Hi, the university labs we supply want to see through brick walls with WiFi. Two aircraft fly on opposite sides of a building: one transmits, the other records how strongly the signal arrives. Please design the receiving one, a small electric multirotor that carries a directional 2.4 GHz antenna. We expect to build 10 a year. The labs' own technicians look after them, so a motor, arm or leg has to come off with hand tools.

It has to carry 1.1 kg of imaging gear, counting antenna, mounts and cables, for flights of 10 to 12 minutes, and weigh no more than 4.5 kg at take-off. Full thrust should be at least one and a half times its weight, and if one motor stops it must still come down under control. Ready to fly, it must fit in 900 x 900 mm and 500 mm high, for the labs' vans. The beam should be no wider than 40 degrees. It flies in dry weather, lands on paving at up to 1 m/s, and campus rules want a safety line to the ground. The electronics are fixed: a positioning tablet (196 x 120 x 15 mm, 370 g) whose rear cameras must see the ground and whose screen we must be able to touch; a single-board computer (85 x 56 mm, holes on 58 x 49); a USB radio stick with a 50 ohm RP-SMA socket; our usual autopilot (82 x 50 x 16 mm); and a satellite receiver with compass on a 38 mm square board.

Aim for 3,000 euros each to build, without the tablet. We have a lathe, a mill, saws and an electronics bench. Outside we can get sheet cutting and folding, plastic and metal printing, moulding, casting, carbon lay-up, welding, wire forming, circuit boards and anodising.

# The design

**1. What the brief asks of the structure**

I size for a take-off mass of 3.8 kg, a weight of 37 N. Three cases matter: full thrust, the loss of one motor, and a landing at 1 m/s. For the landing I estimate 640 N on each leg with a rigid frame, which is still to be tested. At ten aircraft a year and 3,000 euros each, no piece may need its own mould or die.

**2. Eight rotors on four arms**

- Four single rotors of any size fail the motor-out case, because one corner loses all its lift.
- Eight 279 mm propellers on eight equal arms in one plane measure at least 953 mm across, even with their tips touching. The limit is 900.
- So each arm carries one rotor above and one below, turning opposite ways. The price is efficiency: at the throttle limit I estimate 10.5 N from an upper rotor and 6.8 N from the lower one in its wash. Together that is 4 x 17.3 = 69 N, or 1.85 times the weight.

If one motor stops, its partner works in clean air and should give about 10.5 N. That arm's share of the weight is 9.3 N.

The arms stand at 60 degrees to the long axis, with motors at x = ±163 and y = ±232 mm. Neighbouring discs clear each other by 326 - 279 = 47 mm fore and aft. The lane between left and right discs is 185 mm, which leaves room for a body 156 mm wide.

**3. Motors, pack and a throttle limit**

The motors are 2216 outrunners of 800 rpm/V, driving the propellers directly. They bear 17 A and 180 W. On the whole pack voltage these propellers would overload them, so the autopilot holds each motor to 11 V. At 15.4 A that is 170 W and about 0.18 N m, against a peak rating of 0.20. Hover needs about 0.1 N m against 0.14 continuous.

The pack is 14.8 V and 10 Ah, 800 g. Hover takes about 660 W, so 80 to 90% of its 148 Wh lasts 10.8 to 12.1 minutes. Half the pack would save 400 g but give only about 7 minutes.

At the limit the pack delivers about 96 A, or 102 A once it is down to 14 V, but only for seconds. The supply runs through XT90 plugs (90 A, 180 A peak), a 200 A power module and a 140 A distribution board to eight 20 A controllers.

**4. A body that is two plates and the arms between them**

The arms are 19 mm square aluminium tubes, bolted between two 1.6 mm glass-epoxy plates. The 19 mm gap also houses controllers stacked two high (15 mm), the distribution board and the power module. Carbon plates would be stiffer, but they conduct, would screen the radios and cost more.

Landing sizes the tube: 640 N at up to 73 mm from the outer bolt, over about 365 mm³ at the bolt holes, gives 128 MPa. The alloy yields at about 170. Each bolt passes a sleeve that enters through one wall and stands on the other, so tightening cannot crush the tube.

**5. Legs that dodge the lower propellers**

The lower disc begins 128.5 mm out along the arm, and the feet stand further out than that. Each leg therefore bows inward at blade height and clears the tips by about 16 mm. A leg is two 2 mm glass-epoxy plates, 19 mm apart, that straddle the arm.

The tablet lies across the aircraft between the legs, screen up and cameras down, in a printed cradle whose sleeves grip all four legs. It is tilted 13 degrees, which turns the cameras' view toward the antenna's side. The cradle's body round it is about 28 mm above the ground at its lowest.

**6. A thin antenna on a plastic mast**

A flat panel for a 40 degree beam needs about 170 x 170 mm, or 0.029 m² of sail above the rotors. A Yagi shows about 0.013 m² from the side and almost nothing end-on. Mine has fourteen directors, a folded dipole and a reflector over 471 mm, which is 3.85 wavelengths. The end-fire rule, 55°/√3.85, gives 28 degrees.

A gimbal is out, since the imaging gear already takes 1.06 of its 1.1 kg. The aircraft turns to aim.

The mast stands at x = 100, ahead of the autopilot, with the boom pointing aft. Mast and clamp are then behind the reflector, out of the beam. The rods hang at least 110 mm above the upper propellers' blades. A metal mast would be one more vertical conductor beside vertical rods, so this one is PVC tube, 30 x 1.5 mm. The antenna's 0.17 kg acts 255 mm from it: 0.43 N m, which bends the mast by about 0.1 degree. Two screws through clamp plate, mast and an inner plug fix height and aim, so friction need not.

**7. Electronics where they can work**

- The autopilot stands on foam pads on its own deck. A second deck above it carries the satellite receiver on a stalk, about 120 mm above the top plate and the heavy leads. Cross pins stop the compass from turning.
- The computer stands on edge beside the decks, with the radio stick plugged straight into it.
- Motor leads run inside the arms and leave at the open tips. Leads through the top plate pass rubber grommets.
- The antenna cable climbs the mast, coils at its head and ends in a balun at the dipole.
- The pack hangs under the body on hook-and-loop tape and two straps, so it can be moved to trim the balance.

**8. How the pieces are made**

- *Plates, legs, motor plates and decks:* drilled and routed from glass-epoxy sheet, twenty an aircraft. Inside corners need a cutter's radius.
- *Arms, boom and mast:* stock tube, sawn and drilled in jigs. The boom is reamed for its knurled rods and has a milled oval mark beside each.
- *Spacers, sleeves, propeller adapters and centring rings:* turned from bar.
- *Cradle, brackets, housings and mast foot:* twelve pieces in sintered nylon, which needs neither tools nor supports.
- *Stalk, directors and reflector:* drawn rod, cut to length.
- *Distribution board:* a circuit board, with its sockets soldered on.
- *Clamp plate and foam pads:* laser-cut.
- *V-bolts and dipole:* bent from rod.
- *Bought:* motors, propellers, controllers, pack, plugs, radios, rubber parts and fasteners.

**9. Assembly and service**

1. Thread the battery straps into the bare bottom plate; fit board, controllers and power module.
2. Build each arm with its two motors and lay it on; plug up everything that stays between the plates.
3. Thread the other leads through the top plate by their smaller plugs, plug in the ends below it, close and bolt. Fit the mast foot.
4. Fit autopilot, decks, receiver, computer and cover.
5. Slide the legs into the cradle, lift the set onto the arms and bolt it. Slide in the tablet.
6. Fit the mast, radio stick and antenna.
7. Fit the battery, load the autopilot's firmware and see that it refuses to arm until both the throttle and the current limit are set, then check the motors' directions. Unplug it, fit the propellers and the safety line's hook, and plug it in last of all.

**10. Check against the brief**

- *Payload 1.1 kg:* not shown yet. I estimate the gear at 1.06 kg, which leaves only 40 g, less than such an estimate can be out. It has to be weighed, and anything over must come off the cradle and mounts.
- *10 to 12 minutes:* 10.8 to 12.1 by calculation; to be tested.
- *Take-off mass 4.5 kg:* met, at an estimated 3.55 to 3.8 kg. It has to be weighed, since thrust and flight time are worked out for 3.8.
- *Thrust 1.5 times weight:* 1.85 by estimate; to be tested.
- *One motor stopped:* to be tested. The margin on that arm is only about 13%.
- *Size 900 x 900 x 500:* met, at about 777 x 743 x 432 mm with propellers, antenna and cable coil.
- *Beam 40 degrees:* 28 by rule; to be tested.
- *Landing at 1 m/s:* to be tested. I estimate 180 MPa in the leg plates, against 300 or more for the laminate.
- *Safety line:* missed. A bridle at the nose takes it, but nothing guards the rotors. The line must stay within 45 degrees of the aircraft's vertical, or within 15 degrees of its nose. Pulled aside beyond 62 degrees off the vertical, a taut bridle meets a lower propeller. The line's anchor must therefore move to a rigid point on the landing gear, below the lower propellers, and a light spring reel on the ground must take up the slack. The anchor's strength, and what the reel's pull costs in balance, flight time and the thin margin with one motor stopped, have to be worked out.
- *Tablet:* met, but tight. The cameras have a window of 44 x 104 mm below and the 95 x 152 mm screen is open above, with only about 30 mm under the pack's straps: room for fingers, not for a hand.
- *Hand tools:* met, but changing a motor or an arm means opening the body, because the motor leads plug in there. A leg comes out only after the cradle and all four legs have been lowered together.
- *Computer, radio stick, autopilot and satellite receiver:* met; each has a seat of its size. The computer's bosses stand on 58 x 49 mm, the autopilot's 82 x 50 x 16 mm lie on pads in a 30 mm gap between decks, the receiver's 38 mm board has a tray 45 mm wide inside, and the stick takes a 50 ohm RP-SMA plug.
- *Dry weather:* met. The motors are open, so rain is excluded.
- *3,000 euros:* not costed. Stock tube, routed sheet, printed nylon and standard motors serve it, but quotes for the parts and the hours of work have to be added up before release.

Two further trade-offs are mine. The main supply has no fuse, since a blown one would stop every rotor in flight. But a short could then set the pack alight, so the plus lead must get a fuse at the pack, rated far enough above the 110 A at which the autopilot takes the throttles back to open only on a short, and each controller a smaller one that opens first, so that a short in one controller stops one rotor and not all eight. The ratings, the short-circuit current that each fuse must break and the room for them have to be worked out. And the motors depend on the throttle and current limits, so the aircraft must not be armed without them. The autopilot has to see to that itself: I have still to write a check into its firmware that refuses to arm when either limit is not set.

I have yet to bring the lower line anchor with its reel and the fuses into the model that follows. Both hold up its release, as does the firmware's check: no aircraft flies before all three are in.

design.py (build123d, millimetres) builds the pieces and their assembly, and ends with product, the parts list, where each made piece names the folder of its shop programs. Its other words: bodies: what moves as one, the first standing still; joins: how the copies of a body hold; joints: a tree, each at 0 in the pose drawn; cables: drawn only; order: each copy with the way it comes from, and how far; show: about six seconds of the product at work; in_place: wound, tied or threaded where it sits; yearly: how many are made in a year; spec: the ratings, loads, sizes and flows of such a product; drives: what moves each axis; tools: tool points with their payload; balances: it walks, flies, swims or balances. Part 1 of 3:

FILE: design.py
"""Coaxial eight-rotor aircraft with a Yagi antenna: the receiver of a pair that images through walls by WiFi."""

import functools
import math

from build123d import *


# Fits
PILOT_39, PILOT_29, PILOT_22 = 3.2, 2.3, 1.75  # pilot holes for tapping screws
PRINTED_M3, PRINTED_29, PRINTED_22, PRINT_PLAY = 3.5, 3.3, 2.6, 0.3  # clearance holes, and play a side, of printed pieces
PLUG_GRIP, CAP_GRIP = 0.04, 0.4  # interference of plugs and of rubber caps
HEADER_PITCH, HEADER_PIN = 2.54, 0.64  # 0.1 inch pin headers

# Airframe. The nose, with the blue arms, is +x. Stations run along an arm from where its line crosses y = 0.
ARM_Z, ARM_ANGLE, ARM_ROOT = 160, 60, 29
ARM, ARM_WALL, ARM_R = 19, 1.2, 0.8  # the rounded corners lead the legs' forks on
ARM_START, ARM_END, MOTOR_STATION = 40, 281.5, 268
INNER_BOLT, OUTER_BOLT = 47, 75
LEG_BOLTS = (145, 157)
CORNERS = {"front right": (1, -1), "front left": (1, 1), "rear left": (-1, 1), "rear right": (-1, -1)}
PLATE, LEG_PLATE = 1.6, 2  # black glass-epoxy
M3_HOLE, M4_HOLE, ACCESS_HOLE = 3.2, 4.5, 6.2
BODY_OUTLINE = [(152, 45, 10), (88, 45, 5), (82, 68, 6), (62, 79, 6), (46, 68, 12), (-46, 68, 12), (-62, 79, 6), (-82, 68, 6), (-88, 39, 8), (-132, 39, 15), (-152, 20, 15), (-178, 20, 6)]  # x, y, radius of the left half
BODY_POSTS = [(146, 0), (-171, 13), (-171, -13)]
SPACER_D = 6
ARM_SLEEVE_L, ARM_SLEEVE_HOLE = ARM - ARM_WALL, 6.1  # goes in through one wall and stands on the other
EDGE, ROD_EDGE = 0.3, 0.5  # chamfers of turned pieces and of rod ends
DAMPER_X, DAMPER_Y, DAMPER_D, DAMPER_NECK = 141, 34, 15, 8
TIP_BOLT_R, TIP_LOBE_R, TIP_PLATE_R, TIP_BORE = 17.5, 4, 15.5, 7
BOTTOM_Z, FLOOR_Z, TOP_Z, ROOF_Z = ARM_Z - ARM / 2 - PLATE, ARM_Z - ARM / 2, ARM_Z + ARM / 2, ARM_Z + ARM / 2 + PLATE
SLOT = 3.2  # width of routed slots
VENT_X, VENT = -118, (16, 6)
DECK_WINDOW, LAMP_X, LAMP_SLOT = (28, 30, 6), 32, (24, 12)
WINDOW_R = 6
BOTTOM_WINDOWS = [(0, 52, 64, 18), (0, -52, 64, 18), (3, 0, 28, 36), (64, 0, 20, 44), (-60, 0, 28, 36), (132, 0, 14, 44)]  # x, y, length, width: for lightness and air
TOP_WINDOWS = [(0, 0, 64, 48), (60, 0, 20, 44), (-52, 0, 20, 44), (100, 0, 28, 56)]  # the same
WIRE_HOLES, GROMMET = [(-150, 0), (0, 52)], (20, 15)  # hole and bore: the widest plug, 14.1 over its corners, goes through
SMALL_WIRE_HOLE, SMALL_GROMMET = (-37, -55), (12, 8)  # for the regulator's plug, 7.3 over its corners
GROMMET_LIP, GROMMET_FLANGE = 1.5, 2

# Legs, as station and height
LEG_OUTLINE = [(152, 0, 3), (110, 105, 45), (118, 149, 14), (164, 151, 3), (164, 169, 3), (112, 169, 6), (82, 112, 35), (90, 85, 60), (136, 0, 3)]
LEG_SPACERS = [(105, 136), (98, 106), (127, 36), (141.5, 6)]
SLEEVE_SPACER = 2  # the spacer whose screws also hold the cradle

# Motor 2216, 800 rpm/V; heights from its mounting face
MOTOR_D, MOTOR_H, MOTOR_BASE_H = 27.8, 32, 5
MOTOR_HOLES = (16, 19)  # M3 cross of 22 mm outrunners
STATOR_D, STATOR_H, STATOR_Z, STATOR_BORE, TEETH = 22, 16, 8.5, 10, 12
CAN_Z, CAN_TOP, CAN_WALL, MAGNETS, AIR_GAP = 6, 27, 1.1, 14, 0.25
SHAFT_D, BEARING_D, BEARING_W, BEARING_ZS = 3, 8, 4, (2, 23)  # 693ZZ
CLIP_GROOVE, CLIP_T, CLIP_Z = 2.3, 0.6, 1.35  # DIN 6799
PILOT_D, PILOT_H, PILOT_BORE, PILOT_DEPTH = 6, 2, 6.05, 2.2
ADAPTER_D, ADAPTER_H, ADAPTER_PCD, STUD_D, STUD_L = 18, 5, 11.5, 5, 18
ADAPTER_HOLE, ADAPTER_CBORE, ADAPTER_CBORE_H = 2.2, 4.2, 2.3
STUD_SEAT, STUD_RELIEF, STUD_RELIEF_D, STUD_EDGE, STUD_PITCH = 6, 1.5, 3.9, 0.6, 0.8
RING_D, RING_H, RING_OUTSIDE, RING_BORE = 8, 3, 8.05, 5.1  # the ring is pressed flush into the hub
PROP_WASHER = (5.3, 15, 1)  # ISO 7093: it covers the whole hub
PROP_D, PROP_PITCH, HUB_D, HUB_H, HUB_BORE = 279, 119, 13, 7, 6.4  # 11 x 4.7 inch slow-fly
BLADE = [(4.5, 8, 0, 4.6), (14, 12, 0.5, 3.2), (30, 22, 2.5, 2.5), (50, 30, 4, 2.2), (72, 33, 4, 1.9), (95, 30, 2.5, 1.6), (115, 23, 0, 1.3), (130, 14.5, -2.5, 1.1), (PROP_D / 2, 4, -4.5, 0.8)]  # radius, chord, lead, thickness
BLADE_ANGLES = (30, 30, 110, 135, 20, 100, 125, 105)
MOTOR_Z = ARM / 2 + PLATE
PROP_SEAT = MOTOR_H + ADAPTER_H

# Power
PACK_VOLTS, MOTOR_PEAK_AMPS, BOARD_AMPS = 14.8, 17, 140  # the autopilot's limits keep the motors and the board under these
BATTERY, BATTERY_X = (167, 65, 35), -22
BATTERY_PAD, BATTERY_GRIP, BATTERY_PAD_X = (156, 44, 3), (152, 38, 3), -19  # foam, and hook-and-loop tape under it
STRAP_XS, STRAP_W, STRAP_T = (-27, 34), 25, 2
BATTERY_Z = BOTTOM_Z - BATTERY_PAD[2] - BATTERY_GRIP[2] - BATTERY[2]
ESC, ESC_X, ESC_Y, BULLET_L, BULLET_PITCH = (45, 24, 7.5), 100, 20, 10, 5.5
TIE_W, TIE_T, TIE_HEAD = 2.5, 1, (4.7, 5, 3.6)
MODULE, MODULE_X = (25, 21, 16), -150
BOARD, BOARD_R, BOARD_POST = (44, 82, 1.6), 3, 6
BOARD_HOLES = [(x, y) for x in (-8, 8) for y in (-26, 26)]
XT30_X, XT30_YS, XT30_PITCH, XT30_H, XT30_PIN = 14, (18.5, 33), 5, 5.2, 1.9
XT90_X, XT90_PITCH, XT90_W, XT90_H, XT90_PIN = 2, 10.9, 20.8, 10.3, 3.8
XT90_REACH, XT90_BOARD_L, XT90_MALE_L, XT90_FEMALE_L, XT90_NOSE, SUPPLY_D = 24.6, 27, 24, 13, 11, 6  # pins to mouth, bodies, engagement, 8 AWG lead
GH_SETBACK, GH_H = 4, 4.3  # JST GH
GH_SOCKETS = {"nose": (BOARD[0] / 2 - GH_SETBACK, 0, 0, 6), "tail": (-5.5, GH_SETBACK - BOARD[1] / 2, 270, 5), "autopilot": (0, BOARD[1] / 2 - GH_SETBACK, 90, 10)}  # x, y, facing, poles: no two alike
PH_X, PH_PITCH, PH_PIN, PH_REACH, PH_BODY = 5, 2, 0.75, 6.25, (5.9, 7.6, 4.8)  # JST PH, for the regulator's feed
PH_Y = PH_REACH - BOARD[1] / 2
LOOP_Z, BATTERY_PLUG_X = 123, -145
BOARD_Z = FLOOR_Z + BOARD_POST
BOARD_TOP = BOARD_Z + BOARD[2]

# Decks and avionics
NUT_H, DECK_POST = 2.4, 30
DECK_OUTLINE = [(59, 47, 6), (46, 47, 5), (42, 27, 4), (-42, 27, 4), (-46, 47, 5), (-59, 47, 6)]
DECK_POSTS = [(x, side * y) for x, y in ((-48, 26), (48, 20)) for side in (-1, 1)]  # the rear pair stands beside the servo rail
UPPER_DECK_OUTLINE = [(54, 26, 6), (-34, 26, 10), (-43, 31.5, 6), (-54, 31.5, 6), (-88, 15, 8)]
DECK_Z = ROOF_Z + NUT_H
UPPER_DECK_Z = DECK_Z + PLATE + DECK_POST
UPPER_DECK_TOP = UPPER_DECK_Z + PLATE
AUTOPILOT, FOAM, FOAM_PITCH = (82, 50, 16), (16, 12, 3), (58, 32)
AUTOPILOT_Z = DECK_Z + PLATE + FOAM[2]
SERVO_COLUMNS, SERVO_DEPTH, SERVO_PLUG_L = 16, 6, 14  # the 3 x 16 servo rail in its rear end
RC_COLUMN, MAIN_COLUMN, MAIN_OUTPUTS = 0, 2, 8  # RC IN and MAIN OUT, counted from +y
RADIO, RADIO_AT, WHIP_L = (54, 27, 13), (-92, -20), 135
RECEIVER, RECEIVER_AT = (36, 22, 11), (-88, 20)
BUZZER_D, BUZZER_H, BUZZER_AT = 29, 5, (28, 49)
BUTTON_D, BUTTON_AT = 8, (-28, 50)
GPS_X, GPS_TOP, GPS_CASE, GPS_R, GPS_TRAY_H, GPS_LID_H, GPS_WALL = -74, 299, 48, 9, 5, 7, 1.5
GPS_BOARD, GPS_BOARD_Z, GPS_SCREWS, GPS_LEAD_X = (38, 38, 1.6), 3.4, 31, 11
STALK_D, STALK_FOOT_H, STALK_FOOT_PITCH, STALK_SOCKET, GPS_HUB = 4, 32, 20, 16, 10
STALK_FOOT_D, STALK_FOOT_T, STALK_EAR, STALK_CONE, GPS_CONE = 16, 3.5, 9, (7, 4), (5, 3.5)
STALK_BORE, GPS_BEVEL = 4.2, 3.5
STALK_PIN, STALK_PIN_L, STALK_PIN_END = 1.5, 8, 6  # a spring pin at each end clocks the compass
GPS_LIP, GPS_LID_T, GPS_BOSS_D, GPS_SOCKET = (1.2, 1.5), 2.2, 5.2, (4.2, 10.4)
STALK_SCREWS = [(GPS_X, side * STALK_FOOT_PITCH / 2) for side in (1, -1)]
GPS_Z = GPS_TOP - GPS_TRAY_H - GPS_LID_H
STALK_Z = UPPER_DECK_TOP + STALK_FOOT_H - STALK_SOCKET
STALK_L = GPS_Z - STALK_Z

# Computer: Raspberry Pi, 85 x 56 with holes on 58 x 49
PI, PI_HOLES = (85, 56, 1.4), [(x, y) for x in (3.5, 61.5) for y in (3.5, 52.5)]
PI_AT, PI_LEAN, PI_RISE = (-25, -52, 173), 15, 5
PI_USB_YS, PI_LAN_Y, PI_PORT_END = (29, 47), 10.25, 87
PI_BOSS, BRACKET_WALL, BRACKET_SCREWS = 3, 4, [(-16, -41), (24, -41)]
BRACKET, BRACKET_WINDOW, BRACKET_BACK_Y, BRACKET_FOOT_HS, PI_BOSS_D, PI_PILOT = (65, 56), (42, 32, 6), -35, (10, 18), 5.6, 8
PI_HEADER_AT, PI_HEADER, PI_HEADER_H, PI_PIN_H = (32.5, 52.5), (20, 2), 2.5, 6  # 40-pin header
PI_PLUS_PIN, PI_GROUND_PIN, PI_KEY_PIN = 4, 6, 8  # 5 V and ground; the key pin is clipped off and its way in the plug is blanked
POWER_COLUMNS, POWER_PLUG_H, POWER_LEAD_D = 4, 7.5, 1.4  # a low plug with side entry, and its 24 AWG leads
CARD, CARD_Y, CARD_OUT, CARD_SOCKET, CARD_BAY = (15, 11, 0.8), 28, 2.5, (12.5, 13, 1.4), (5, 18)  # microSD, and the bracket's bay for a fingertip
LAMP, LAMP_AT, LAMP_COLUMNS = (14, 13, 8), (60, 49.5), 2
STICK, STICK_Z, SMA_X = (82, 26, 11), 5.4, 69
STICK_REST_X, STICK_REST = 46, (14, 5, 20)  # the mast foot's post behind the stick: width, thickness, height of its face
SMA_D, SMA_PITCH, SMA_L, SMA_GRIP = 6.35, 0.706, 6, 5  # RP-SMA, 1/4-36
REGULATOR, REGULATOR_AT, BRACKET_WING = (16, 22, 10), (-10, 19, 9), 12
SEAT_T, SEAT_LEDGE, SEAT_TIE_Y = 2, (1.5, 3), 20  # the regulator's seat, the ledge at each of its ends, and the tie round both
COVER_XS, COVER_T, COVER_TAB, COVER_TAB_W = (-20, 22), 1.5, (1, -63.5), 12
COVER_TOP_YS, COVER_FOOT_YS, COVER_R = (-50, -30), (9, 23), 7
COVER_CREASES, COVER_RIDGES, COVER_SCREWS = (212, 228), (233, 237), [(-10, 17), (12, 17)]
PI_PLACE = Pos(PI_AT) * Rot(90 - PI_LEAN, 0, 0) * Rot(0, 0, PI_RISE)

TABLET, TABLET_R, SCREEN = (120, 196, 15), 12, (95, 152)
TABLET_AT, TABLET_TILT = (3, 0, 58), 13
CRADLE_W, CRADLE_WALL, CRADLE_EDGE, CAP_Y = 130, 1.2, 8, 95
CRADLE_ROWS = [(0, 34), (35, 35), (70, 37.5), (105, 38)]  # y, thickness
SCREEN_MARGIN, SCREEN_R = 1, 3
LAP_YS, LAP_W, LAP_H = (82, 89), 2, 0.6
RAIL_XS, RIB_YS, RAIL_T, CAP_SCREW_Z = (-35, 12), (-91, -70, 0, 70, 96), 1.5, -12.6
SIDE_RAIL, SIDE_RAIL_FROM, MOUTH_LEAD = (3.9, 5), -100, (1, 3)  # the guides of the tablet's edges, and the slot's lead-in
CAP_BOSS, CAP_CBORE, CAP_CBORE_H = (9, 28, 16), 6.6, 4
INSERT_D, INSERT_L, INSERT_HOLE_L = 4, 5, 7  # M3 heat-set insert
TABLET_KEYS, KEY_H, KEY_WINDOW, GRIP_NOTCH = [(-24, 9), (-5, 18)], 0.5, (43, 14), (26, 20)  # power and volume keys as x and length, and the openings for fingers
CRADLE_VENT, CRADLE_VENT_PITCH = (40, 62), 70  # in the underside, between rails and ribs
TABLET_PAD, TABLET_PAD_SQUEEZE = (44, 15, 5), 0.3  # between the rails
TABLET_PAD_Y = TABLET[1] / 2 + (1 - TABLET_PAD_SQUEEZE) * TABLET_PAD[2]
WINDOW, WINDOW_X = (44, 104), 38  # for the tablet's cameras
BAY_X = sum(RAIL_XS) / 2
USB_Y, USB_BODY, USB_COLLAR = -60, (38, 16, 9), 3
SLEEVES = {1: [(146.5, 22), (120, 88), (85, 88), (121, 22)], -1: [(151, 12), (118, 96), (80, 96), (125.5, 12)]}  # front and rear, as station and height
WEBS = {1: ((127, 24), (95, 85)), -1: ((113, 48), (89, 93))}  # where each web leaves its sleeve
WEB_X, WEB_YS, WEB_H = 44, (12, 92), 30  # where it meets the cradle
TABLET_PLACE = Pos(TABLET_AT) * Rot(0, TABLET_TILT, 0)
SLEEVE_W = ARM + 2 * (LEG_PLATE + PRINT_PLAY + CRADLE_WALL)

# Mast and antenna, 2.4 GHz
MAST_X, MAST_D, MAST_WALL, MAST_TOP = 100, 30, 1.5, 427
PLUG_LID, PLUG_WEB, PLUG_DISC, PLUG_BOSS_D, PLUG_PLAY = 1.2, 2.5, 6, 9, 0.2  # the plug in the mast's head
MAST_FOOT, MAST_BOLT_PITCH = (52, 88, 8), (40, 76)
SPIGOT_H, SPIGOT_WALL, SPIGOT_BOSS_D, MAST_SCREW_Z, FOOT_POCKET, FOOT_POCKET_PITCH = 45, 2.5, 7.5, 22, (28, 24, 6), 58
MAST_Z = ROOF_Z + MAST_FOOT[2]
MAST_BOLTS = [(MAST_X + i * MAST_BOLT_PITCH[0] / 2, j * MAST_BOLT_PITCH[1] / 2) for i in (-1, 1) for j in (-1, 1)]
BOOM, BOOM_WALL, BOOM_Z, BOOM_TIP, BOOM_END = 16, 1, 369, -474, 152
BOOM_SLEEVE_D, BOOM_SLEEVE_HOLE, BOOM_SLEEVE_L = 8, 8.2, BOOM - BOOM_WALL
CLAMP, CLAMP_BOLT_PITCH = (76, 72, 3), 61
KEY_SCREW_PITCH, KEY_SCREW_HOLE = 34, 4.1  # two screws through the plate into mast and plug fix the antenna's height and aim
V_ROD, V_SPAN, V_PITCH, V_FLANK, V_BEND_R, V_END, V_THREAD = 4, 56, 56, 35, 6, 28, 11
ELEMENT_D, ELEMENT_PRESS, DIRECTORS, DIRECTOR_PITCH, DIRECTOR_X, DIRECTOR_L = 5, 0.02, 14, 31, -52, 41
ELEMENT_KNURL = (2, BOOM / 2)  # from and to, above the middle: a straight knurl that bites the boom's top wall
REFLECTOR_X, REFLECTOR_L, ELEMENT_CAP_D, ELEMENT_CAP_L, ELEMENT_CAP_END = 16, 71, 7.5, 9, 1
DIMPLE_BALL, DIMPLE_RUN, DIMPLE_DEPTH = 6, 4, 0.5  # an oval mark on the boom beside each rod
DIPOLE_X, DIPOLE_ROD, DIPOLE_R, DIPOLE_STRAIGHT, DIPOLE_GAP = -17, 4, 12, 24, 6
FEED_SCREW_PITCH, FEED_EAR, FEED_EAR_W, FEED_W, FEED_WALL, COAX_D, COAX_OFF = 20, 2.5, 9, 14, 2.5, 5, 11
FEED_R, FEED_BLEND = 3, 2.5
FEED_GAP, FEED_PILOT, COAX_END, JOINT_ROOM = 0.5, 7, 4.5, 5.5  # the gap under the feed housing is twice what its printing strays
BALUN_XS, BALUN_W, BALUN_H, BALUN_WALL, BALUN_LID = (-20.5, 14), 16, 15.5, 1.8, 1.2
LOOP_D, LOOP_X, LOOP_LEG, LOOP_SPAN = 1.2, 1.5, 19, 8  # half a wave of PTFE coaxial cable, 42.6 long
DIPOLE_STAND = 2 * DIPOLE_R - BOOM - DIPOLE_ROD / 2  # the gap's side, off the boom
COIL_Y, COIL_ANGLE, COIL_TIE_AT = 25, 35, (55, 3, 352)
COIL_TURNS, COIL_REACH = [(0, 316, 421), (5, 306, 425), (10, 297, 428)], (57, 63)  # offset from the coil's plane, bottom and top; reach toward the antenna's tip
MAST_TIE_Z, MAST_TIE_ANGLE = 300, -38
BOOM_Y = MAST_D / 2 + CLAMP[2] + BOOM / 2
DIRECTOR_XS = [DIRECTOR_X - k * DIRECTOR_PITCH for k in range(DIRECTORS)]
CLAMP_BOLT_XS = (MAST_X - CLAMP_BOLT_PITCH / 2, MAST_X + CLAMP_BOLT_PITCH / 2)
HOOK_AT, HOOK_L, HOOK_W, HOOK_WIRE, HOOK_RISE = (236, -60, 14), 40, 16, 3, 18

BASE = (Align.CENTER, Align.CENTER, Align.MIN)
CORNER = (Align.MIN, Align.MIN, Align.MIN)


def arm_place(sx, sy):
    """X along the arm, from station 0 at the height of its middle."""
    return Pos(sx * ARM_ROOT, 0, ARM_Z) * Rot(0, 0, sy * (ARM_ANGLE if sx > 0 else 180 - ARM_ANGLE))


def on_arm(sx, sy, station, across=0, up=0):
    """A point of an arm; across counts away from the other arm on that side."""
    c, s = math.cos(math.radians(ARM_ANGLE)), math.sin(math.radians(ARM_ANGLE))
    return Vector(sx * (ARM_ROOT + station * c + across * s), sy * (station * s - across * c), ARM_Z + up)


def bolt_places(station):
    return [tuple(on_arm(*corner, station))[:2] for corner in CORNERS.values()]


def rounded(corners, mirrored=False):
    """A polygon of (x, y, radius) corners; mirrored adds its other half."""
    corners = corners + [(x, -y, r) for x, y, r in corners[::-1]] * mirrored
    with BuildSketch() as outline:
        Polygon(*[corner[:2] for corner in corners], align=None)
        for x, y, r in corners:
            fillet(outline.vertices().sort_by_distance((x, y, 0))[0], r)
    face = outline.face()
    return face if face.normal_at().Z > 0 else -face


def turned(*profile):
    """A solid of revolution about z from (radius, height) corners."""
    with BuildPart() as part:
        with BuildSketch(Plane.XZ):
            Polygon(*profile, align=None)
        revolve(axis=Axis.Z)
    return part.part


# Frame


def make_arm():
    with BuildPart() as arm:
        with BuildSketch(Plane.YZ.offset(ARM_START)):
            RectangleRounded(ARM, ARM, ARM_R)
            Rectangle(ARM - 2 * ARM_WALL, ARM - 2 * ARM_WALL, mode=Mode.SUBTRACT)
        extrude(amount=ARM_END - ARM_START)
        with Locations((INNER_BOLT, 0), (OUTER_BOLT, 0), *[Plane.XZ * Pos(station, 0) for station in LEG_BOLTS]):
            Hole(M3_HOLE / 2)
            Cylinder(ARM_SLEEVE_HOLE / 2, ARM, align=BASE, mode=Mode.SUBTRACT)
        with Locations((MOTOR_STATION, 0)), GridLocations(MOTOR_HOLES[0], 0, 2, 1):
            Hole(M3_HOLE / 2)
            Cylinder(ACCESS_HOLE / 2, ARM, rotation=(180, 0, 0), align=BASE, mode=Mode.SUBTRACT)  # the driver's way to the upper motor
    return arm.part


@functools.cache
def body_outline():
    with BuildSketch() as outline:
        add(rounded(BODY_OUTLINE, mirrored=True))
        with Locations(*bolt_places(INNER_BOLT), *bolt_places(OUTER_BOLT), *BODY_POSTS, *MAST_BOLTS):
            Circle(M3_HOLE / 2, mode=Mode.SUBTRACT)
        with Locations((DAMPER_X, DAMPER_Y), (DAMPER_X, -DAMPER_Y)):
            Circle(DAMPER_NECK / 2, mode=Mode.SUBTRACT)
    return outline.sketch


def make_bottom_plate():
    with BuildPart() as plate:
        with BuildSketch():
            add(body_outline())
            with Locations(*BOARD_HOLES):
                Circle(M3_HOLE / 2, mode=Mode.SUBTRACT)
            with Locations(*[(x, 0) for x in STRAP_XS]), GridLocations(0, BATTERY[1] + SLOT, 1, 2):
                SlotCenterToCenter(STRAP_W + 1, SLOT, mode=Mode.SUBTRACT)
            with GridLocations(2 * ESC_X, 2 * ESC_Y, 2, 2), GridLocations(0, ESC[1] + SLOT, 1, 2):  # for the cable ties
                SlotCenterToCenter(TIE_W + 1, SLOT, mode=Mode.SUBTRACT)
            for x, y, length, width in BOTTOM_WINDOWS:
                with Locations((x, y)):
                    RectangleRounded(length, width, WINDOW_R, mode=Mode.SUBTRACT)
        extrude(amount=PLATE)
    return plate.part


def make_top_plate():
    with BuildPart() as plate:
        with BuildSketch():
            add(body_outline())
            with Locations(*BRACKET_SCREWS):
                Circle(M3_HOLE / 2, mode=Mode.SUBTRACT)
            with Locations(*WIRE_HOLES):
                Circle(GROMMET[0] / 2, mode=Mode.SUBTRACT)
            with Locations(SMALL_WIRE_HOLE):
                Circle(SMALL_GROMMET[0] / 2, mode=Mode.SUBTRACT)
            with Locations(BUTTON_AT):
                Circle(BUTTON_D / 2 + 0.05, mode=Mode.SUBTRACT)
            with Locations(COVER_TAB):
                SlotCenterToCenter(COVER_TAB_W, SLOT, mode=Mode.SUBTRACT)
            with Locations((VENT_X, ESC_Y), (VENT_X, -ESC_Y)):  # air for the controllers
                SlotOverall(*VENT, rotation=90, mode=Mode.SUBTRACT)
            for x, y, length, width in TOP_WINDOWS:
                with Locations((x, y)):
                    RectangleRounded(length, width, WINDOW_R, mode=Mode.SUBTRACT)
        extrude(amount=PLATE)
    return plate.part


def make_motor_plate():
    with BuildPart() as plate:
        with BuildSketch() as outline:
            Circle(TIP_PLATE_R)
            with PolarLocations(TIP_BOLT_R / 2, 3):
                SlotCenterToCenter(TIP_BOLT_R, 2 * TIP_LOBE_R)
            fillet([v for v in outline.vertices() if abs(Vector(v).length - TIP_PLATE_R) < 0.01], 2)
            with PolarLocations(TIP_BOLT_R, 3):
                Circle(M3_HOLE / 2, mode=Mode.SUBTRACT)
            with GridLocations(MOTOR_HOLES[0], 0, 2, 1):
                Circle(M3_HOLE / 2, mode=Mode.SUBTRACT)
            Circle(TIP_BORE / 2, mode=Mode.SUBTRACT)
        extrude(amount=PLATE)
    return plate.part


def make_leg_plate():
    with BuildPart() as plate:
        with BuildSketch():
            add(rounded(LEG_OUTLINE))
            with Locations(*LEG_SPACERS, *[(station, ARM_Z) for station in LEG_BOLTS]):
                Circle(M3_HOLE / 2, mode=Mode.SUBTRACT)
        extrude(amount=LEG_PLATE)
    return plate.part


def make_spacer(d=SPACER_D, bore=M3_HOLE, length=ARM):
    with BuildPart() as spacer:
        Cylinder(d / 2, length, align=BASE)
        chamfer(spacer.edges().filter_by(GeomType.CIRCLE), EDGE)
        Hole(bore / 2)
    return spacer.part


def make_arm_sleeve():
    """The bolt clamps the arm's far wall between this sleeve and the plate, whatever the tube's size, and cannot crush the tube."""
    return make_spacer(length=ARM_SLEEVE_L)


def make_grommet(hole, bore):
    with BuildPart() as grommet:
        with Locations((0, 0, GROMMET_FLANGE / 2), (0, 0, -PLATE - GROMMET_FLANGE / 2)):
            Cylinder(hole / 2 + GROMMET_LIP, GROMMET_FLANGE)
        fillet(grommet.edges(), 0.4 * GROMMET_FLANGE)
        with Locations((0, 0, -PLATE)):
            Cylinder(hole / 2, PLATE, align=BASE)
        Hole(bore / 2)
    return grommet.part


def make_autopilot_deck():
    with BuildPart() as deck:
        with BuildSketch():
            add(rounded(DECK_OUTLINE, mirrored=True))
            with Locations(*bolt_places(INNER_BOLT), *DECK_POSTS):
                Circle(M3_HOLE / 2, mode=Mode.SUBTRACT)
            RectangleRounded(*DECK_WINDOW, mode=Mode.SUBTRACT)
        extrude(amount=PLATE)
    return deck.part


def make_accessory_deck():
    with BuildPart() as deck:
        with BuildSketch():
            add(rounded(UPPER_DECK_OUTLINE, mirrored=True))
            with Locations(*DECK_POSTS, *COVER_SCREWS, *STALK_SCREWS):
                Circle(M3_HOLE / 2, mode=Mode.SUBTRACT)
            with Locations((LAMP_X, 0)):  # over the autopilot's lamp
                SlotOverall(*LAMP_SLOT, rotation=90, mode=Mode.SUBTRACT)
        extrude(amount=PLATE)
    return deck.part


def make_pad(size):
    with BuildPart() as pad:
        with BuildSketch():
            RectangleRounded(size[0], size[1], 2)
        extrude(amount=size[2])
    return pad.part


def make_battery_pad():
    return make_pad(BATTERY_PAD)


def make_autopilot_pad():
    return make_pad(FOAM)


def make_tablet_pad():
    return make_pad(TABLET_PAD)


def make_damper():
    neck, waist, lip = DAMPER_NECK / 2, DAMPER_D / 2 - 2, DAMPER_NECK / 2 + 1.5
    half = [(waist, ARM / 2), (neck, ARM / 2), (neck, ARM / 2 + PLATE), (lip, ARM / 2 + PLATE), (neck, ARM / 2 + PLATE + 2), (2.5, ARM / 2 + PLATE + 2)]
    with BuildPart() as damper:
        with BuildSketch(Plane.XZ):
            with BuildLine():
                Polyline(*half, *[(r, -z) for r, z in half[::-1]])
                for z in (-ARM / 3, 0, ARM / 3):
                    ThreePointArc((waist, z - ARM / 6), (DAMPER_D / 2, z), (waist, z + ARM / 6))
            make_face()
        revolve(axis=Axis.Z)
    return damper.part


# Motor and rotor


def make_motor_base():
    with BuildPart() as base:
        Cylinder(MOTOR_D / 2, MOTOR_BASE_H, align=BASE)
        chamfer(base.edges().sort_by(Axis.Z)[0], 1)
        Cylinder(STATOR_BORE / 2, CAN_TOP, align=BASE)
        Hole(BEARING_D / 2 - 0.7)
        Cylinder(BEARING_D / 2, BEARING_ZS[0] + BEARING_W, align=BASE, mode=Mode.SUBTRACT)
        with Locations((0, 0, BEARING_ZS[1])):
            Cylinder(BEARING_D / 2, BEARING_W, align=BASE, mode=Mode.SUBTRACT)
        with Locations(*motor_holes()):
            Hole(1.5)
        with PolarLocations(9.5, 4, 45):  # cooling air
            Hole(2.2)
    return base.part


def motor_holes():
    return [(side * MOTOR_HOLES[0] / 2, 0) for side in (1, -1)] + [(0, side * MOTOR_HOLES[1] / 2) for side in (1, -1)]


def make_motor_stator():
    with BuildPart() as stator:
        with BuildSketch(Plane.XY.offset(STATOR_Z)):
            Circle(STATOR_D / 2)
            Circle(STATOR_D / 2 - 0.8, mode=Mode.SUBTRACT)
            with PolarLocations(STATOR_D / 2, TEETH, 180 / TEETH):
                Rectangle(3, 1.4, mode=Mode.SUBTRACT)
            with PolarLocations(STATOR_D / 2 - 3, TEETH):
                Rectangle(5, 1.6)
            Circle(STATOR_BORE / 2 + 1.3)
            Circle(STATOR_BORE / 2, mode=Mode.SUBTRACT)
        extrude(amount=STATOR_H)
    return stator.part


def make_motor_windings():
    inner, outer, overhang = STATOR_BORE / 2 + 1.5, STATOR_D / 2 - 1, 2
    with BuildPart() as coils:
        with Locations((0, 0, STATOR_Z + STATOR_H / 2)):
            Cylinder(outer, STATOR_H + 2 * overhang)
            Hole(inner)
            with PolarLocations(outer - 2, TEETH):
                Box(6, 1.6, STATOR_H, mode=Mode.SUBTRACT)
        with Locations((0, 0, STATOR_Z - overhang / 2)), PolarLocations(outer - 2, TEETH, 180 / TEETH):
            Box(6, 0.4, 2 * STATOR_H, align=BASE, mode=Mode.SUBTRACT)
    return coils.part


def make_motor_bearing():
    bore, outside = SHAFT_D / 2, BEARING_D / 2
    face = [(bore, 0), (bore + 0.7, 0), (bore + 0.7, 0.3), (outside - 0.7, 0.3), (outside - 0.7, 0), (outside, 0)]
    return turned(*face, *[(r, BEARING_W - z) for r, z in face[::-1]])


def make_motor_magnet_ring():
    with BuildPart() as ring:
        with BuildSketch(Plane.XY.offset(STATOR_Z)):
            Circle(MOTOR_D / 2 - CAN_WALL)
            Circle(STATOR_D / 2 + AIR_GAP, mode=Mode.SUBTRACT)
            with PolarLocations(STATOR_D / 2 + 1, MAGNETS):
                Rectangle(4, 1.2, mode=Mode.SUBTRACT)
        extrude(amount=STATOR_H)
        with BuildSketch(Plane.XY.offset(CAN_Z)):
            Circle(MOTOR_D / 2)
            Circle(MOTOR_D / 2 - CAN_WALL, mode=Mode.SUBTRACT)
        extrude(amount=CAN_TOP - CAN_Z)
    return ring.part


def adapter_holes():
    return [tuple(place.position)[:2] for place in PolarLocations(ADAPTER_PCD / 2, 3).local_locations]


def make_motor_bell():
    rim, bore = MOTOR_D / 2, SHAFT_D / 2
    with BuildPart() as bell:
        add(turned((bore, CAN_TOP + 0.05), (bore + 0.7, CAN_TOP + 0.05), (bore + 0.7, CAN_TOP + 0.8), (rim - CAN_WALL, CAN_TOP + 0.8), (rim - CAN_WALL, CAN_TOP), (rim, CAN_TOP), (rim, CAN_TOP + 1.5),
                   (ADAPTER_D / 2 + 0.5, MOTOR_H), (PILOT_D / 2, MOTOR_H), (PILOT_D / 2, MOTOR_H + PILOT_H - 0.3), (PILOT_D / 2 - 0.3, MOTOR_H + PILOT_H), (bore, MOTOR_H + PILOT_H)))
        with Locations(*adapter_holes()):
            Hole(1)
        with PolarLocations(10.9, 6, 30):  # cooling air
            Hole(1.6)
    return bell.part


def make_motor_shaft():
    r, groove, end = SHAFT_D / 2, CLIP_GROOVE / 2, 0.5
    return turned((0, end), (r, end), (r, CLIP_Z), (groove, CLIP_Z), (groove, CLIP_Z + CLIP_T), (r, CLIP_Z + CLIP_T), (r, MOTOR_H + PILOT_H), (0, MOTOR_H + PILOT_H))


def make_motor_clip():
    with BuildPart() as clip:
        with BuildSketch(Plane.XY.offset(CLIP_Z)):
            Circle(3)
            Circle(CLIP_GROOVE / 2, mode=Mode.SUBTRACT)
            Polygon((0, 0), (3, -2.6), (3, 2.6), align=None, mode=Mode.SUBTRACT)
        extrude(amount=CLIP_T)
    return clip.part


def make_prop_adapter():
    rim, stud, relief, pilot, tip = ADAPTER_D / 2, STUD_D / 2, STUD_RELIEF_D / 2, PILOT_BORE / 2, ADAPTER_H + STUD_L
    seat = ADAPTER_H + STUD_SEAT
    with BuildPart() as adapter:
        with BuildSketch(Plane.XZ):
            Polygon((0, PILOT_DEPTH), (pilot, PILOT_DEPTH), (pilot, EDGE), (pilot + EDGE, 0), (rim - EDGE, 0), (rim, EDGE), (rim, ADAPTER_H - EDGE), (rim - EDGE, ADAPTER_H), (stud, ADAPTER_H),
                    (stud, seat), (relief, seat), (relief, seat + STUD_RELIEF), (stud, seat + STUD_RELIEF), (stud, tip - STUD_EDGE), (stud - STUD_EDGE, tip), (0, tip), align=None)
        revolve(axis=Axis.Z)
        with Locations((0, 0, ADAPTER_H)), Locations(*adapter_holes()):
            CounterBoreHole(ADAPTER_HOLE / 2, ADAPTER_CBORE / 2, ADAPTER_CBORE_H)
    return adapter.part


def make_centring_ring():
    with BuildPart() as ring:
        Cylinder(RING_OUTSIDE / 2, RING_H, align=BASE)
        chamfer(ring.edges().sort_by(Axis.Z)[-1], EDGE)
        Hole(RING_BORE / 2)
    return ring.part


def make_propeller(hand):
    """It lifts toward +z when it turns anticlockwise (hand 1) or clockwise (-1)."""
    with BuildPart() as blade:
        for radius, chord, lead, thick in BLADE:
            pitch = min(math.degrees(math.atan2(PROP_PITCH, 2 * math.pi * radius)), 22 + radius / 5)
            camber = 0.045 * chord * (radius > HUB_D / 2)
            with BuildSketch(Plane.YZ.offset(radius)):
                with BuildLine(Plane.XY.rotated((0, 0, hand * pitch))):
                    for side in (1, -1):
                        Spline(*[(hand * (lead + chord * u), camber * (1 - 4 * u * u) + side * thick * t) for u, t in ((0.5, 0), (0.42, 0.32), (0.2, 0.5), (-0.2, 0.34), (-0.5, 0))])
                make_face()
        loft()
    with BuildPart() as propeller:
        Cylinder(HUB_D / 2, HUB_H)
        with PolarLocations(0, 2):
            add(blade.part)
        Hole(HUB_BORE / 2)
        with Locations((0, 0, -HUB_H / 2)):
            Cylinder(RING_D / 2, RING_H, align=BASE, mode=Mode.SUBTRACT)
    return propeller.part


# Power


def make_block(size, edge):
    """A sleeved or cased unit with rounded edges."""
    with BuildPart() as block:
        Box(*size, align=BASE)
        fillet(block.edges(), edge)
    return block.part


def make_battery():
    return make_block(BATTERY, 4)


def make_battery_strap():
    high = FLOOR_Z - BATTERY_Z
    with BuildPart() as strap:
        with BuildSketch(Plane.YZ):
            for grow, mode in ((STRAP_T, Mode.ADD), (0, Mode.SUBTRACT)):
                half = BATTERY[1] / 2 + grow
                add(rounded([(half, -grow, 4 + grow), (half, high + grow, 0.1 + grow), (-half, high + grow, 0.1 + grow), (-half, -grow, 4 + grow)]), mode=mode)
        extrude(amount=STRAP_W / 2, both=True)
    return strap.part


def make_speed_controller():
    with BuildPart() as controller:
        add(make_block(ESC, 1.5))
        with BuildSketch(Plane.YZ.offset(-ESC[0] / 2)):  # 3.5 mm bullet sockets
            with Locations((0, ESC[2] / 2)), GridLocations(BULLET_PITCH, 0, 3, 1):
                Circle(2.2)
        extrude(amount=-BULLET_L)
    return controller.part


def make_cable_tie(width, high):
    """A tie round sleeved units and the plate that they lie on."""
    with BuildPart() as tie:
        with BuildSketch(Plane.YZ):
            for grow, mode in ((TIE_T, Mode.ADD), (0, Mode.SUBTRACT)):
                half = width / 2 + grow
                add(rounded([(half, -grow, 0.1 + grow), (half, high + grow, 1.5 + grow), (-half, high + grow, 1.5 + grow), (-half, -grow, 0.1 + grow)]), mode=mode)
        extrude(amount=TIE_W / 2, both=True)
        with Locations(Plane.ZX * Pos(high / 2, 0, width / 2)):  # the head lies at the side
            Box(TIE_HEAD[1], TIE_HEAD[0], TIE_HEAD[2], align=BASE)
    return tie.part


def make_round_tie(radius, rider=0):
    """A tie round a tube or a bundle, and round a cable of radius rider that lies on its +x side."""
    lean = math.asin((radius - rider) / (radius + rider))
    with BuildPart() as tie:
        with BuildSketch():
            for grow, mode in ((TIE_T, Mode.ADD), (0, Mode.SUBTRACT)):
                rounds = [(0, radius + grow), (radius + rider, rider + grow)] if rider else [(0, radius + grow)]
                for x, r in rounds:
                    with Locations((x, 0)):
                        Circle(r, mode=mode)
                if rider:
                    Polygon(*[(x + r * math.sin(lean), side * r * math.cos(lean)) for side in (-1, 1) for x, r in rounds[::-side]], align=None, mode=mode)
        extrude(amount=TIE_W / 2, both=True)
        with Locations(Plane.ZX.offset(radius + TIE_T / 2)):
            Box(*TIE_HEAD, align=BASE)
    return tie.part


def make_distribution_board():
    with BuildPart() as board:
        with BuildSketch():
            RectangleRounded(BOARD[0], BOARD[1], BOARD_R)
            with Locations(*BOARD_HOLES):
                Circle(M3_HOLE / 2, mode=Mode.SUBTRACT)
            with Locations((XT90_X, 0)), GridLocations(0, XT90_PITCH, 1, 2):
                Circle(XT90_PIN / 2, mode=Mode.SUBTRACT)
            with Locations((PH_X, PH_Y)), GridLocations(PH_PITCH, 0, 2, 1):
                Circle(PH_PIN / 2, mode=Mode.SUBTRACT)
            with Locations(*[(0, side * y) for side in (1, -1) for y in XT30_YS]), GridLocations(2 * XT30_X, XT30_PITCH, 2, 2):
                Circle(XT30_PIN / 2, mode=Mode.SUBTRACT)
        extrude(amount=BOARD[2])
    return board.part


def keyed(width, high):
    """The section of an XT connector, in the y-z plane: two corners are cut off so that it mates one way only. That side, +y, is minus."""
    with BuildSketch(Plane.YZ) as section:
        Rectangle(width, high)
        chamfer(section.vertices().group_by(Axis.X)[-1], high / 4)
    return section.sketch


def make_socket(width, high, body, nose):
    """A female XT connector, which goes on the live side; it lies along +x from its solder pins."""
    with BuildPart() as socket:
        extrude(keyed(width, high), amount=body)
        extrude(keyed(width - 1.6 + PLUG_GRIP, high - 1.6 + PLUG_GRIP), amount=body + nose)
    return socket.part


def make_plug(width, high, body, nose):
    """A male XT connector, whose shroud goes over the female's nose."""
    with BuildPart() as plug:
        extrude(keyed(width, high), amount=body)
        extrude(keyed(width - 1.6, high - 1.6), amount=nose, mode=Mode.SUBTRACT)
    return plug.part


def make_signal_connector(poles):
    """JST GH, side entry, with its plug in; the leads leave along +x."""
    with BuildPart() as pair:
        Box(4, 1.25 * poles + 3.25, GH_H, align=BASE)
        with Locations((3, 0, 0.8)):
            Box(3, 1.25 * poles + 1.25, 3, align=BASE)
    return pair.part


def make_auxiliary_connector():
    """JST PH, side entry, with its plug in; the origin is between its pins, and the leads leave along -y."""
    with BuildPart() as pair:
        with Locations((0, -PH_REACH)):
            Box(*PH_BODY, align=(Align.CENTER, Align.MIN, Align.MIN))
            Box(5.8, 2, 4.5, align=(Align.CENTER, Align.MAX, Align.MIN))
    return pair.part


def header_pins(columns, rows, length, size=HEADER_PIN):
    """Square pins that stand on z = 0, in columns along x."""
    with BuildPart() as pins:
        with GridLocations(HEADER_PITCH, HEADER_PITCH, columns, rows):
            Box(size, size, length, align=BASE)
    return pins.part


def make_header_plug(columns, rows, length):
    """The housing that is pushed onto such pins; its face is z = 0."""
    with BuildPart() as plug:
        Box(columns * HEADER_PITCH, rows * HEADER_PITCH, length, align=BASE)
        add(header_pins(columns, rows, PI_PIN_H + 0.5, HEADER_PIN - PLUG_GRIP), mode=Mode.SUBTRACT)
    return plug.part


# Avionics


def servo_rail(column=0, columns=SERVO_COLUMNS):
    """The floor of the servo rail under those columns, in the autopilot's frame: X runs across, Z points aft."""
    y = (SERVO_COLUMNS / 2 - column - columns / 2) * HEADER_PITCH
    return Plane((SERVO_DEPTH - AUTOPILOT[0] / 2, y, AUTOPILOT[2] / 2), (0, -1, 0), (-1, 0, 0)).location


def make_autopilot_case():
    length, width, high = AUTOPILOT
    with BuildPart() as case:
        with BuildSketch():
            add(rounded([(length / 2, width / 2, 7), (0, width / 2 - 3, 150), (-length / 2, width / 2, 7)], mirrored=True))
        extrude(amount=high)
        chamfer(case.edges().group_by(Axis.Z)[-1], 1)
        with Locations((0, 0, 1.2)):
            Box(length - 6, width - 10, high - 2.4, align=BASE, mode=Mode.SUBTRACT)
        with Locations((-8, 0, high)), GridLocations(10, 13, 5, 3):  # DF13 sockets
            Box(4, 9, 4, mode=Mode.SUBTRACT)
        with Locations(servo_rail()):
            Box(SERVO_COLUMNS * HEADER_PITCH + 0.6, 3 * HEADER_PITCH + 0.6, SERVO_PLUG_L, align=BASE, mode=Mode.SUBTRACT)
    return case.part


def make_autopilot_board():
    length, width, high = AUTOPILOT
    with BuildPart() as board:
        with Locations((0, 0, 5)):
            Box(length - 6, width - 10, 1.6, align=BASE)
        with Locations((-8, 0, 6.6)), GridLocations(10, 13, 5, 3):
            Box(4, 9, high - 7.4, align=BASE)
        with Locations((4, 0, 3.6)):  # processor
            Box(14, 14, 1.4, align=BASE)
        with Locations((26, 0, 6.6)), GridLocations(8, 9, 2, 3):  # gyroscopes, accelerometers, compass, barometer
            Box(4, 4, 1, align=BASE)
        with Locations(servo_rail()):
            Box(width, high, SERVO_DEPTH, align=BASE, mode=Mode.SUBTRACT)
            Box(width - 10, 3 * HEADER_PITCH, PI_HEADER_H, align=(Align.CENTER, Align.CENTER, Align.MAX))
            add(header_pins(SERVO_COLUMNS, 3, PI_PIN_H))
    return board.part


def make_telemetry_radio():
    end, z = -RADIO[0] / 2, RADIO[2] / 2
    with BuildPart() as radio:
        add(make_block(RADIO, 2))
        with BuildSketch(Plane.XZ):  # whip antenna
            Polygon((end, z), (end, z + 3), (end - 6, z + 3), (end - 6, z + 5), (end - 42, z + 5), (end - 46, z + 3.5), (end - WHIP_L + 1.5, z + 2.5), (end - WHIP_L, z + 1.2), (end - WHIP_L, z), align=None)
        revolve(axis=Axis((0, 0, z), (1, 0, 0)))
    return radio.part


def make_buzzer():
    return turned((0, 0), (BUZZER_D / 2, 0), (BUZZER_D / 2, BUZZER_H - 1), (BUZZER_D / 2 - 1, BUZZER_H), (2, BUZZER_H), (2, 2), (0, 2))


def make_safety_button():
    return turned((0, -9), (BUTTON_D / 2, -9), (BUTTON_D / 2, 0), (5.5, 0), (5.5, 2), (3, 2), (3, 4.5), (2.5, 5), (0, 5))


def make_stalk_foot():
    with BuildPart() as foot:
        with BuildSketch():
            SlotCenterToCenter(STALK_FOOT_PITCH, STALK_EAR, rotation=90)
            Circle(STALK_FOOT_D / 2)
        extrude(amount=STALK_FOOT_T)
        Cone(*STALK_CONE, STALK_FOOT_H, align=BASE)
        with GridLocations(0, STALK_FOOT_PITCH, 1, 2):
            Hole(PRINTED_M3 / 2)
        with Locations((0, 0, STALK_FOOT_H)):
            CounterSinkHole(STALK_BORE / 2, STALK_BORE / 2 + ROD_EDGE, STALK_SOCKET, 90)
        with Locations(Plane.YZ * Pos(0, STALK_FOOT_H - STALK_SOCKET + STALK_PIN_END)):
            Hole(STALK_PIN / 2)
    return foot.part


def make_stalk():
    with BuildPart() as stalk:
        add(make_rod(STALK_D, STALK_L))
        with Locations(Plane.YZ), GridLocations(0, STALK_L - 2 * STALK_PIN_END, 1, 2):
            Hole(STALK_PIN / 2)
    return stalk.part


def make_rod(d, length):
    with BuildPart() as rod:
        Cylinder(d / 2, length)
        chamfer(rod.edges().filter_by(GeomType.CIRCLE), ROD_EDGE)
    return rod.part


def make_gps_tray():
    with BuildPart() as tray:
        with BuildSketch():
            RectangleRounded(GPS_CASE, GPS_CASE, GPS_R)
        extrude(amount=GPS_TRAY_H)
        fillet(tray.edges().group_by(Axis.Z)[0], GPS_WALL)
        with BuildSketch(Plane.XY.offset(GPS_WALL)):
            RectangleRounded(GPS_CASE - 2 * GPS_WALL, GPS_CASE - 2 * GPS_WALL, GPS_R - GPS_WALL)
        extrude(amount=GPS_TRAY_H, mode=Mode.SUBTRACT)
        with GridLocations(GPS_SCREWS, GPS_SCREWS, 2, 2):
            Cylinder(GPS_BOSS_D / 2, GPS_BOARD_Z, align=BASE)
            Hole(PRINTED_22 / 2)
        with Locations((GPS_LEAD_X, 0)):  # the module's socket stands in this slot, so that it fits one way only and is plugged from outside
            Box(GPS_SOCKET[0] + 2 * PRINT_PLAY, GPS_SOCKET[1] + 2 * PRINT_PLAY, 2 * GPS_TRAY_H, mode=Mode.SUBTRACT)
        with Locations(Plane.XY.reverse()):
            Cone(*GPS_CONE, GPS_HUB, align=BASE)
        with Locations(Plane.XY.reverse().offset(GPS_HUB)):
            CounterSinkHole(STALK_BORE / 2, STALK_BORE / 2 + EDGE, GPS_HUB, 90)
        with Locations(Plane.YZ * Pos(0, -STALK_PIN_END)):
            Hole(STALK_PIN / 2)
    return tray.part


def make_gps_lid():
    lip_t, lip_h = GPS_LIP
    with BuildPart() as lid:
        with BuildSketch():
            RectangleRounded(GPS_CASE, GPS_CASE, GPS_R)
        extrude(amount=GPS_LID_H)
        chamfer(lid.edges().group_by(Axis.Z)[-1], GPS_BEVEL)
        for inset, high, mode in ((GPS_WALL + PRINT_PLAY, lip_h, Mode.ADD), (GPS_WALL + PRINT_PLAY + lip_t, lip_h + GPS_LID_H - GPS_LID_T, Mode.SUBTRACT)):  # locating lip and hollow
            with BuildSketch(Plane.XY.offset(-lip_h)):
                RectangleRounded(GPS_CASE - 2 * inset, GPS_CASE - 2 * inset, GPS_R - inset)
            extrude(amount=high, mode=mode)
        with GridLocations(GPS_SCREWS, GPS_SCREWS, 2, 2):
            Cylinder(GPS_BOSS_D / 2, GPS_LID_H - 1, align=BASE)
            Cylinder(PILOT_22 / 2, GPS_LID_H - GPS_WALL, align=BASE, mode=Mode.SUBTRACT)
    return lid.part


def make_gps_module():
    with BuildPart() as module:
        with BuildSketch():
            RectangleRounded(GPS_BOARD[0], GPS_BOARD[1], 4)
        extrude(amount=GPS_BOARD[2])
        with GridLocations(GPS_SCREWS, GPS_SCREWS, 2, 2):
            Hole(PRINTED_22 / 2)
        with Locations((0, 0, GPS_BOARD[2])):  # patch antenna
            Box(25, 25, 4, align=BASE)
        with Locations((GPS_LEAD_X, 0, -GPS_BOARD_Z)):  # DF13 socket
            Box(*GPS_SOCKET, GPS_BOARD_Z, align=BASE)
    return module.part


# Computer


def header_pin(number):
    """Where a pin of the 40-pin header stands: pin 1 is at the memory card's end, and the even pins are along the board's edge."""
    column, row = divmod(number - 1, PI_HEADER[1])
    return Vector(PI_HEADER_AT) + Vector(column - (PI_HEADER[0] - 1) / 2, row - 0.5) * HEADER_PITCH

def make_computer_board():
    with BuildPart() as board:
        with BuildSketch():
            RectangleRounded(PI[0], PI[1], 3, align=(Align.MIN, Align.MIN))
        extrude(amount=PI[2])
        with Locations(*PI_HOLES):
            Hole(1.375)
        for at, size in (((24, 25), (14, 14, 1.2)), ((54, 28), (9, 9, 1)), ((24.5, 0), (15, 11, 6)), ((50, 0), (7, 12, 6)), ((7, 0), (7.5, 5.5, 2.8))):  # chips and sockets
            with Locations((*at, PI[2])):
                Box(*size, align=CORNER)
        with Locations((*PI_HEADER_AT, PI[2])):
            Box(PI_HEADER[0] * HEADER_PITCH, PI_HEADER[1] * HEADER_PITCH, PI_HEADER_H, align=BASE)
            add(header_pins(*PI_HEADER, PI_HEADER_H + PI_PIN_H))
        with Locations(header_pin(PI_KEY_PIN) + (0, 0, PI[2] + PI_HEADER_H)):
            Box(HEADER_PITCH, HEADER_PITCH, PI_PIN_H, align=BASE, mode=Mode.SUBTRACT)
        with Locations((CARD[0] - CARD_OUT, CARD_Y, -CARD_SOCKET[2] / 2)):  # microSD socket
            with Locations((1, 0)):
                Box(*CARD_SOCKET, align=(Align.MAX, Align.CENTER, Align.CENTER))
            Box(CARD[0], CARD[1] - PLUG_GRIP, CARD[2] - PLUG_GRIP, align=(Align.MAX, Align.CENTER, Align.CENTER), mode=Mode.SUBTRACT)
    return board.part


def make_memory_card():
    with BuildPart() as card:
        with BuildSketch():
            RectangleRounded(CARD[0], CARD[1], 0.8)
        extrude(amount=CARD[2] / 2, both=True)
    return card.part


def make_status_lamp():
    """It plugs onto the header's last pins and pulls off by hand, which uncovers the screw beneath; in the computer's frame."""
    with BuildPart() as lamp:
        with Locations((*LAMP_AT, PI[2] + PI_HEADER_H + PI_PIN_H + 1)):
            add(make_block(LAMP, 2.5))
        with Locations((PI_HEADER_AT[0] + (PI_HEADER[0] - LAMP_COLUMNS) * HEADER_PITCH / 2, PI_HEADER_AT[1], PI[2] + PI_HEADER_H)):
            add(make_header_plug(LAMP_COLUMNS, PI_HEADER[1], PI_PIN_H + 3))
    return lamp.part


def make_power_plug():
    """On pins 1 to 8, in the computer's frame; z = 0 is its face. Shifted or turned round, its blanked way meets a pin. The cover keeps it from backing off."""
    with BuildPart() as plug:
        with Locations((header_pin(1) + header_pin(2 * POWER_COLUMNS)) / 2):
            add(make_header_plug(POWER_COLUMNS, PI_HEADER[1], POWER_PLUG_H))
        with Locations(header_pin(PI_KEY_PIN)):
            Box(HEADER_PIN, HEADER_PIN, POWER_PLUG_H, align=BASE)
        with Locations(*[header_pin(pin) + (0, 0, POWER_PLUG_H) for pin in (PI_PLUS_PIN, PI_GROUND_PIN)]):  # the leads' ways to the only two contacts
            Box(POWER_LEAD_D, 2 * HEADER_PITCH, POWER_LEAD_D, align=(Align.CENTER, Align.MAX, Align.MAX), mode=Mode.SUBTRACT)
    return plug.part


def make_computer_usb_port():
    with BuildPart() as port:
        Box(17, 13.2, 15.6, align=(Align.MAX, Align.CENTER, Align.MIN))
        with Locations((0, 0, STICK_Z - PI[2]), (0, 0, STICK_Z - PI[2] + 8.2)):
            Box(18, 12, 4.5, mode=Mode.SUBTRACT)  # USB A
    return port.part


def make_computer_network_port():
    with BuildPart() as port:
        Box(21, 16, 13.5, align=(Align.MAX, Align.CENTER, Align.MIN))
        with Locations((0, 0, 7)):
            Box(28, 11.8, 8, mode=Mode.SUBTRACT)  # RJ45
    return port.part


def make_wlan_stick():
    with BuildPart() as stick:
        with BuildSketch():
            add(rounded([(STICK[0], STICK[1] / 2, 5), (2, STICK[1] / 2, 1.5)], mirrored=True))
        extrude(amount=STICK[2] / 2, both=True)
        fillet(stick.edges().group_by(Axis.Z)[0] + stick.edges().group_by(Axis.Z)[-1], 1.2)
        with Locations((-3, 0)):
            Box(12, 12, 4.5 + PLUG_GRIP)  # USB A
        with Locations(Plane.ZX * Pos(0, SMA_X, STICK[1] / 2)):
            Cylinder(SMA_D / 2, SMA_L, align=BASE)
    return stick.part


def make_antenna_plug():
    with BuildPart() as plug:
        with BuildSketch():
            RegularPolygon(4, 6, major_radius=False)
        extrude(amount=7)
        Cylinder(3.3, 13, align=BASE)
        Cylinder(SMA_D / 2, SMA_GRIP, align=BASE, mode=Mode.SUBTRACT)
    return plug.part


def make_computer_bracket():
    (length, high), (rear_h, front_h) = BRACKET, BRACKET_FOOT_HS
    lean = math.tan(math.radians(PI_LEAN))
    front = PI_AT[1] + (PI_BOSS + 1) / math.cos(math.radians(PI_LEAN))
    wing_low, bay_low, bay_high = REGULATOR_AT[1] - REGULATOR[1] / 2, CARD_Y - CARD_BAY[1] / 2, CARD_Y + CARD_BAY[1] / 2
    seat_l = REGULATOR[1] + 2 * PRINT_PLAY + SEAT_LEDGE[0]
    with BuildPart() as bracket:
        with BuildSketch(Plane(PI_PLACE).offset(-PI_BOSS)):
            add(rounded([(0, 0, 1), (length, 0, 1), (length, high, 3), (0, high, 3), (0, bay_high, 1), (CARD_BAY[0], bay_high, 2), (CARD_BAY[0], bay_low, 2),
                         (-BRACKET_WING, bay_low, 1), (-BRACKET_WING, wing_low, 1), (0, wing_low, 1)]))
            with Locations((length / 2, high / 2 + 2)):
                RectangleRounded(*BRACKET_WINDOW, mode=Mode.SUBTRACT)
        extrude(amount=-BRACKET_WALL)
        with BuildSketch(Plane.YZ.offset(PI_AT[0])):
            Polygon((front, ROOF_Z), (BRACKET_BACK_Y, ROOF_Z), (BRACKET_BACK_Y, ROOF_Z + rear_h), (front + front_h * lean, ROOF_Z + front_h), align=None)
        extrude(amount=length - 1)
        with Locations(PI_PLACE):
            with Locations((-BRACKET_WING / 2 - 0.5, (wing_low + bay_low) / 2, -PI_BOSS)):  # post of the regulator's seat, below the memory card's way
                Box(BRACKET_WING - 3, bay_low - wing_low - 1, PI_BOSS + REGULATOR_AT[2], align=BASE)
            with Locations(REGULATOR_AT):  # the seat bears its whole back
                Box(REGULATOR[0], seat_l + SEAT_LEDGE[0], SEAT_T, align=(Align.CENTER, Align.CENTER, Align.MAX))
                with GridLocations(0, seat_l, 1, 2):
                    Box(REGULATOR[0], *SEAT_LEDGE, align=BASE)
            with Locations(*PI_HOLES):
                Cylinder(PI_BOSS_D / 2, PI_BOSS + 1, rotation=(180, 0, 0), align=BASE)
                Hole(PILOT_22 / 2, PI_PILOT)
        with Locations(*[(x, y, ROOF_Z) for x, y in BRACKET_SCREWS]):
            Cylinder(PILOT_29 / 2, rear_h - 0.5, align=BASE, mode=Mode.SUBTRACT)
    return bracket.part


def make_computer_cover():
    side = COVER_TAB[1] - COVER_T / 2
    with BuildPart() as cover:
        for x, crease, ridge in zip(COVER_XS, COVER_CREASES, COVER_RIDGES):
            with BuildSketch(Plane.YZ.offset(x)):
                with BuildLine():
                    FilletPolyline((side, ROOF_Z), (side + 1, crease), *[(y, ridge) for y in COVER_TOP_YS], *[(y, UPPER_DECK_TOP + COVER_T) for y in COVER_FOOT_YS], radius=COVER_R)
                    offset(amount=COVER_T, side=Side.RIGHT)
                make_face()
        loft(ruled=True)
        with Locations((*COVER_TAB, TOP_Z)):
            Box(COVER_TAB_W - 2 * PRINT_PLAY, SLOT - 2 * PRINT_PLAY, 4, align=BASE)  # tab in the top plate
        with Locations(*[(x, y, UPPER_DECK_TOP) for x, y in COVER_SCREWS]):
            Hole(PRINTED_M3 / 2, 3)
    return cover.part


# Tablet and cradle


def make_tablet():
    with BuildPart() as tablet:
        with BuildSketch():
            RectangleRounded(TABLET[0], TABLET[1], TABLET_R)
        extrude(amount=TABLET[2] / 2, both=True)
        fillet(tablet.edges().group_by(Axis.Z)[0], 4)
        with Locations((0, 0, TABLET[2] / 2)):
            Box(*SCREEN, 0.6, mode=Mode.SUBTRACT)
        with Locations((WINDOW_X, 0, -TABLET[2] / 2)), GridLocations(0, 22, 1, 4):  # colour and fisheye cameras, depth projector, flash
            Hole(4.5, 1)
        with Locations((TABLET[0] / 2, USB_Y)):
            Box(10, 6.9, 1.9, mode=Mode.SUBTRACT)  # micro USB
        for x, length in TABLET_KEYS:
            with BuildSketch(Plane.XZ.offset(TABLET[1] / 2)), Locations((x, 0)):
                SlotOverall(length, 3)
            extrude(amount=KEY_H)
    return tablet.part


def make_serial_bridge():
    with BuildPart() as bridge:
        Box(*USB_BODY, align=(Align.MIN, Align.CENTER, Align.CENTER))
        fillet(bridge.edges(), 2.5)
        Box(10, 6.9, 1.9 + PLUG_GRIP)  # micro USB
    return bridge.part


@functools.cache
def pillow(inset):
    """The cradle's body round the tablet, in the tablet's frame."""
    rows = [(-y, thick) for y, thick in CRADLE_ROWS[:0:-1]] + CRADLE_ROWS
    with BuildPart() as body:
        for y, thick in rows:
            with BuildSketch(Plane.XZ.offset(y * (1 - inset / CRADLE_ROWS[-1][0]))):
                SlotOverall(CRADLE_W - 2 * inset, thick - 2 * inset)
        loft()
        fillet(body.edges().group_by(Axis.Y)[0] + body.edges().group_by(Axis.Y)[-1], CRADLE_EDGE - inset)
    return body.part
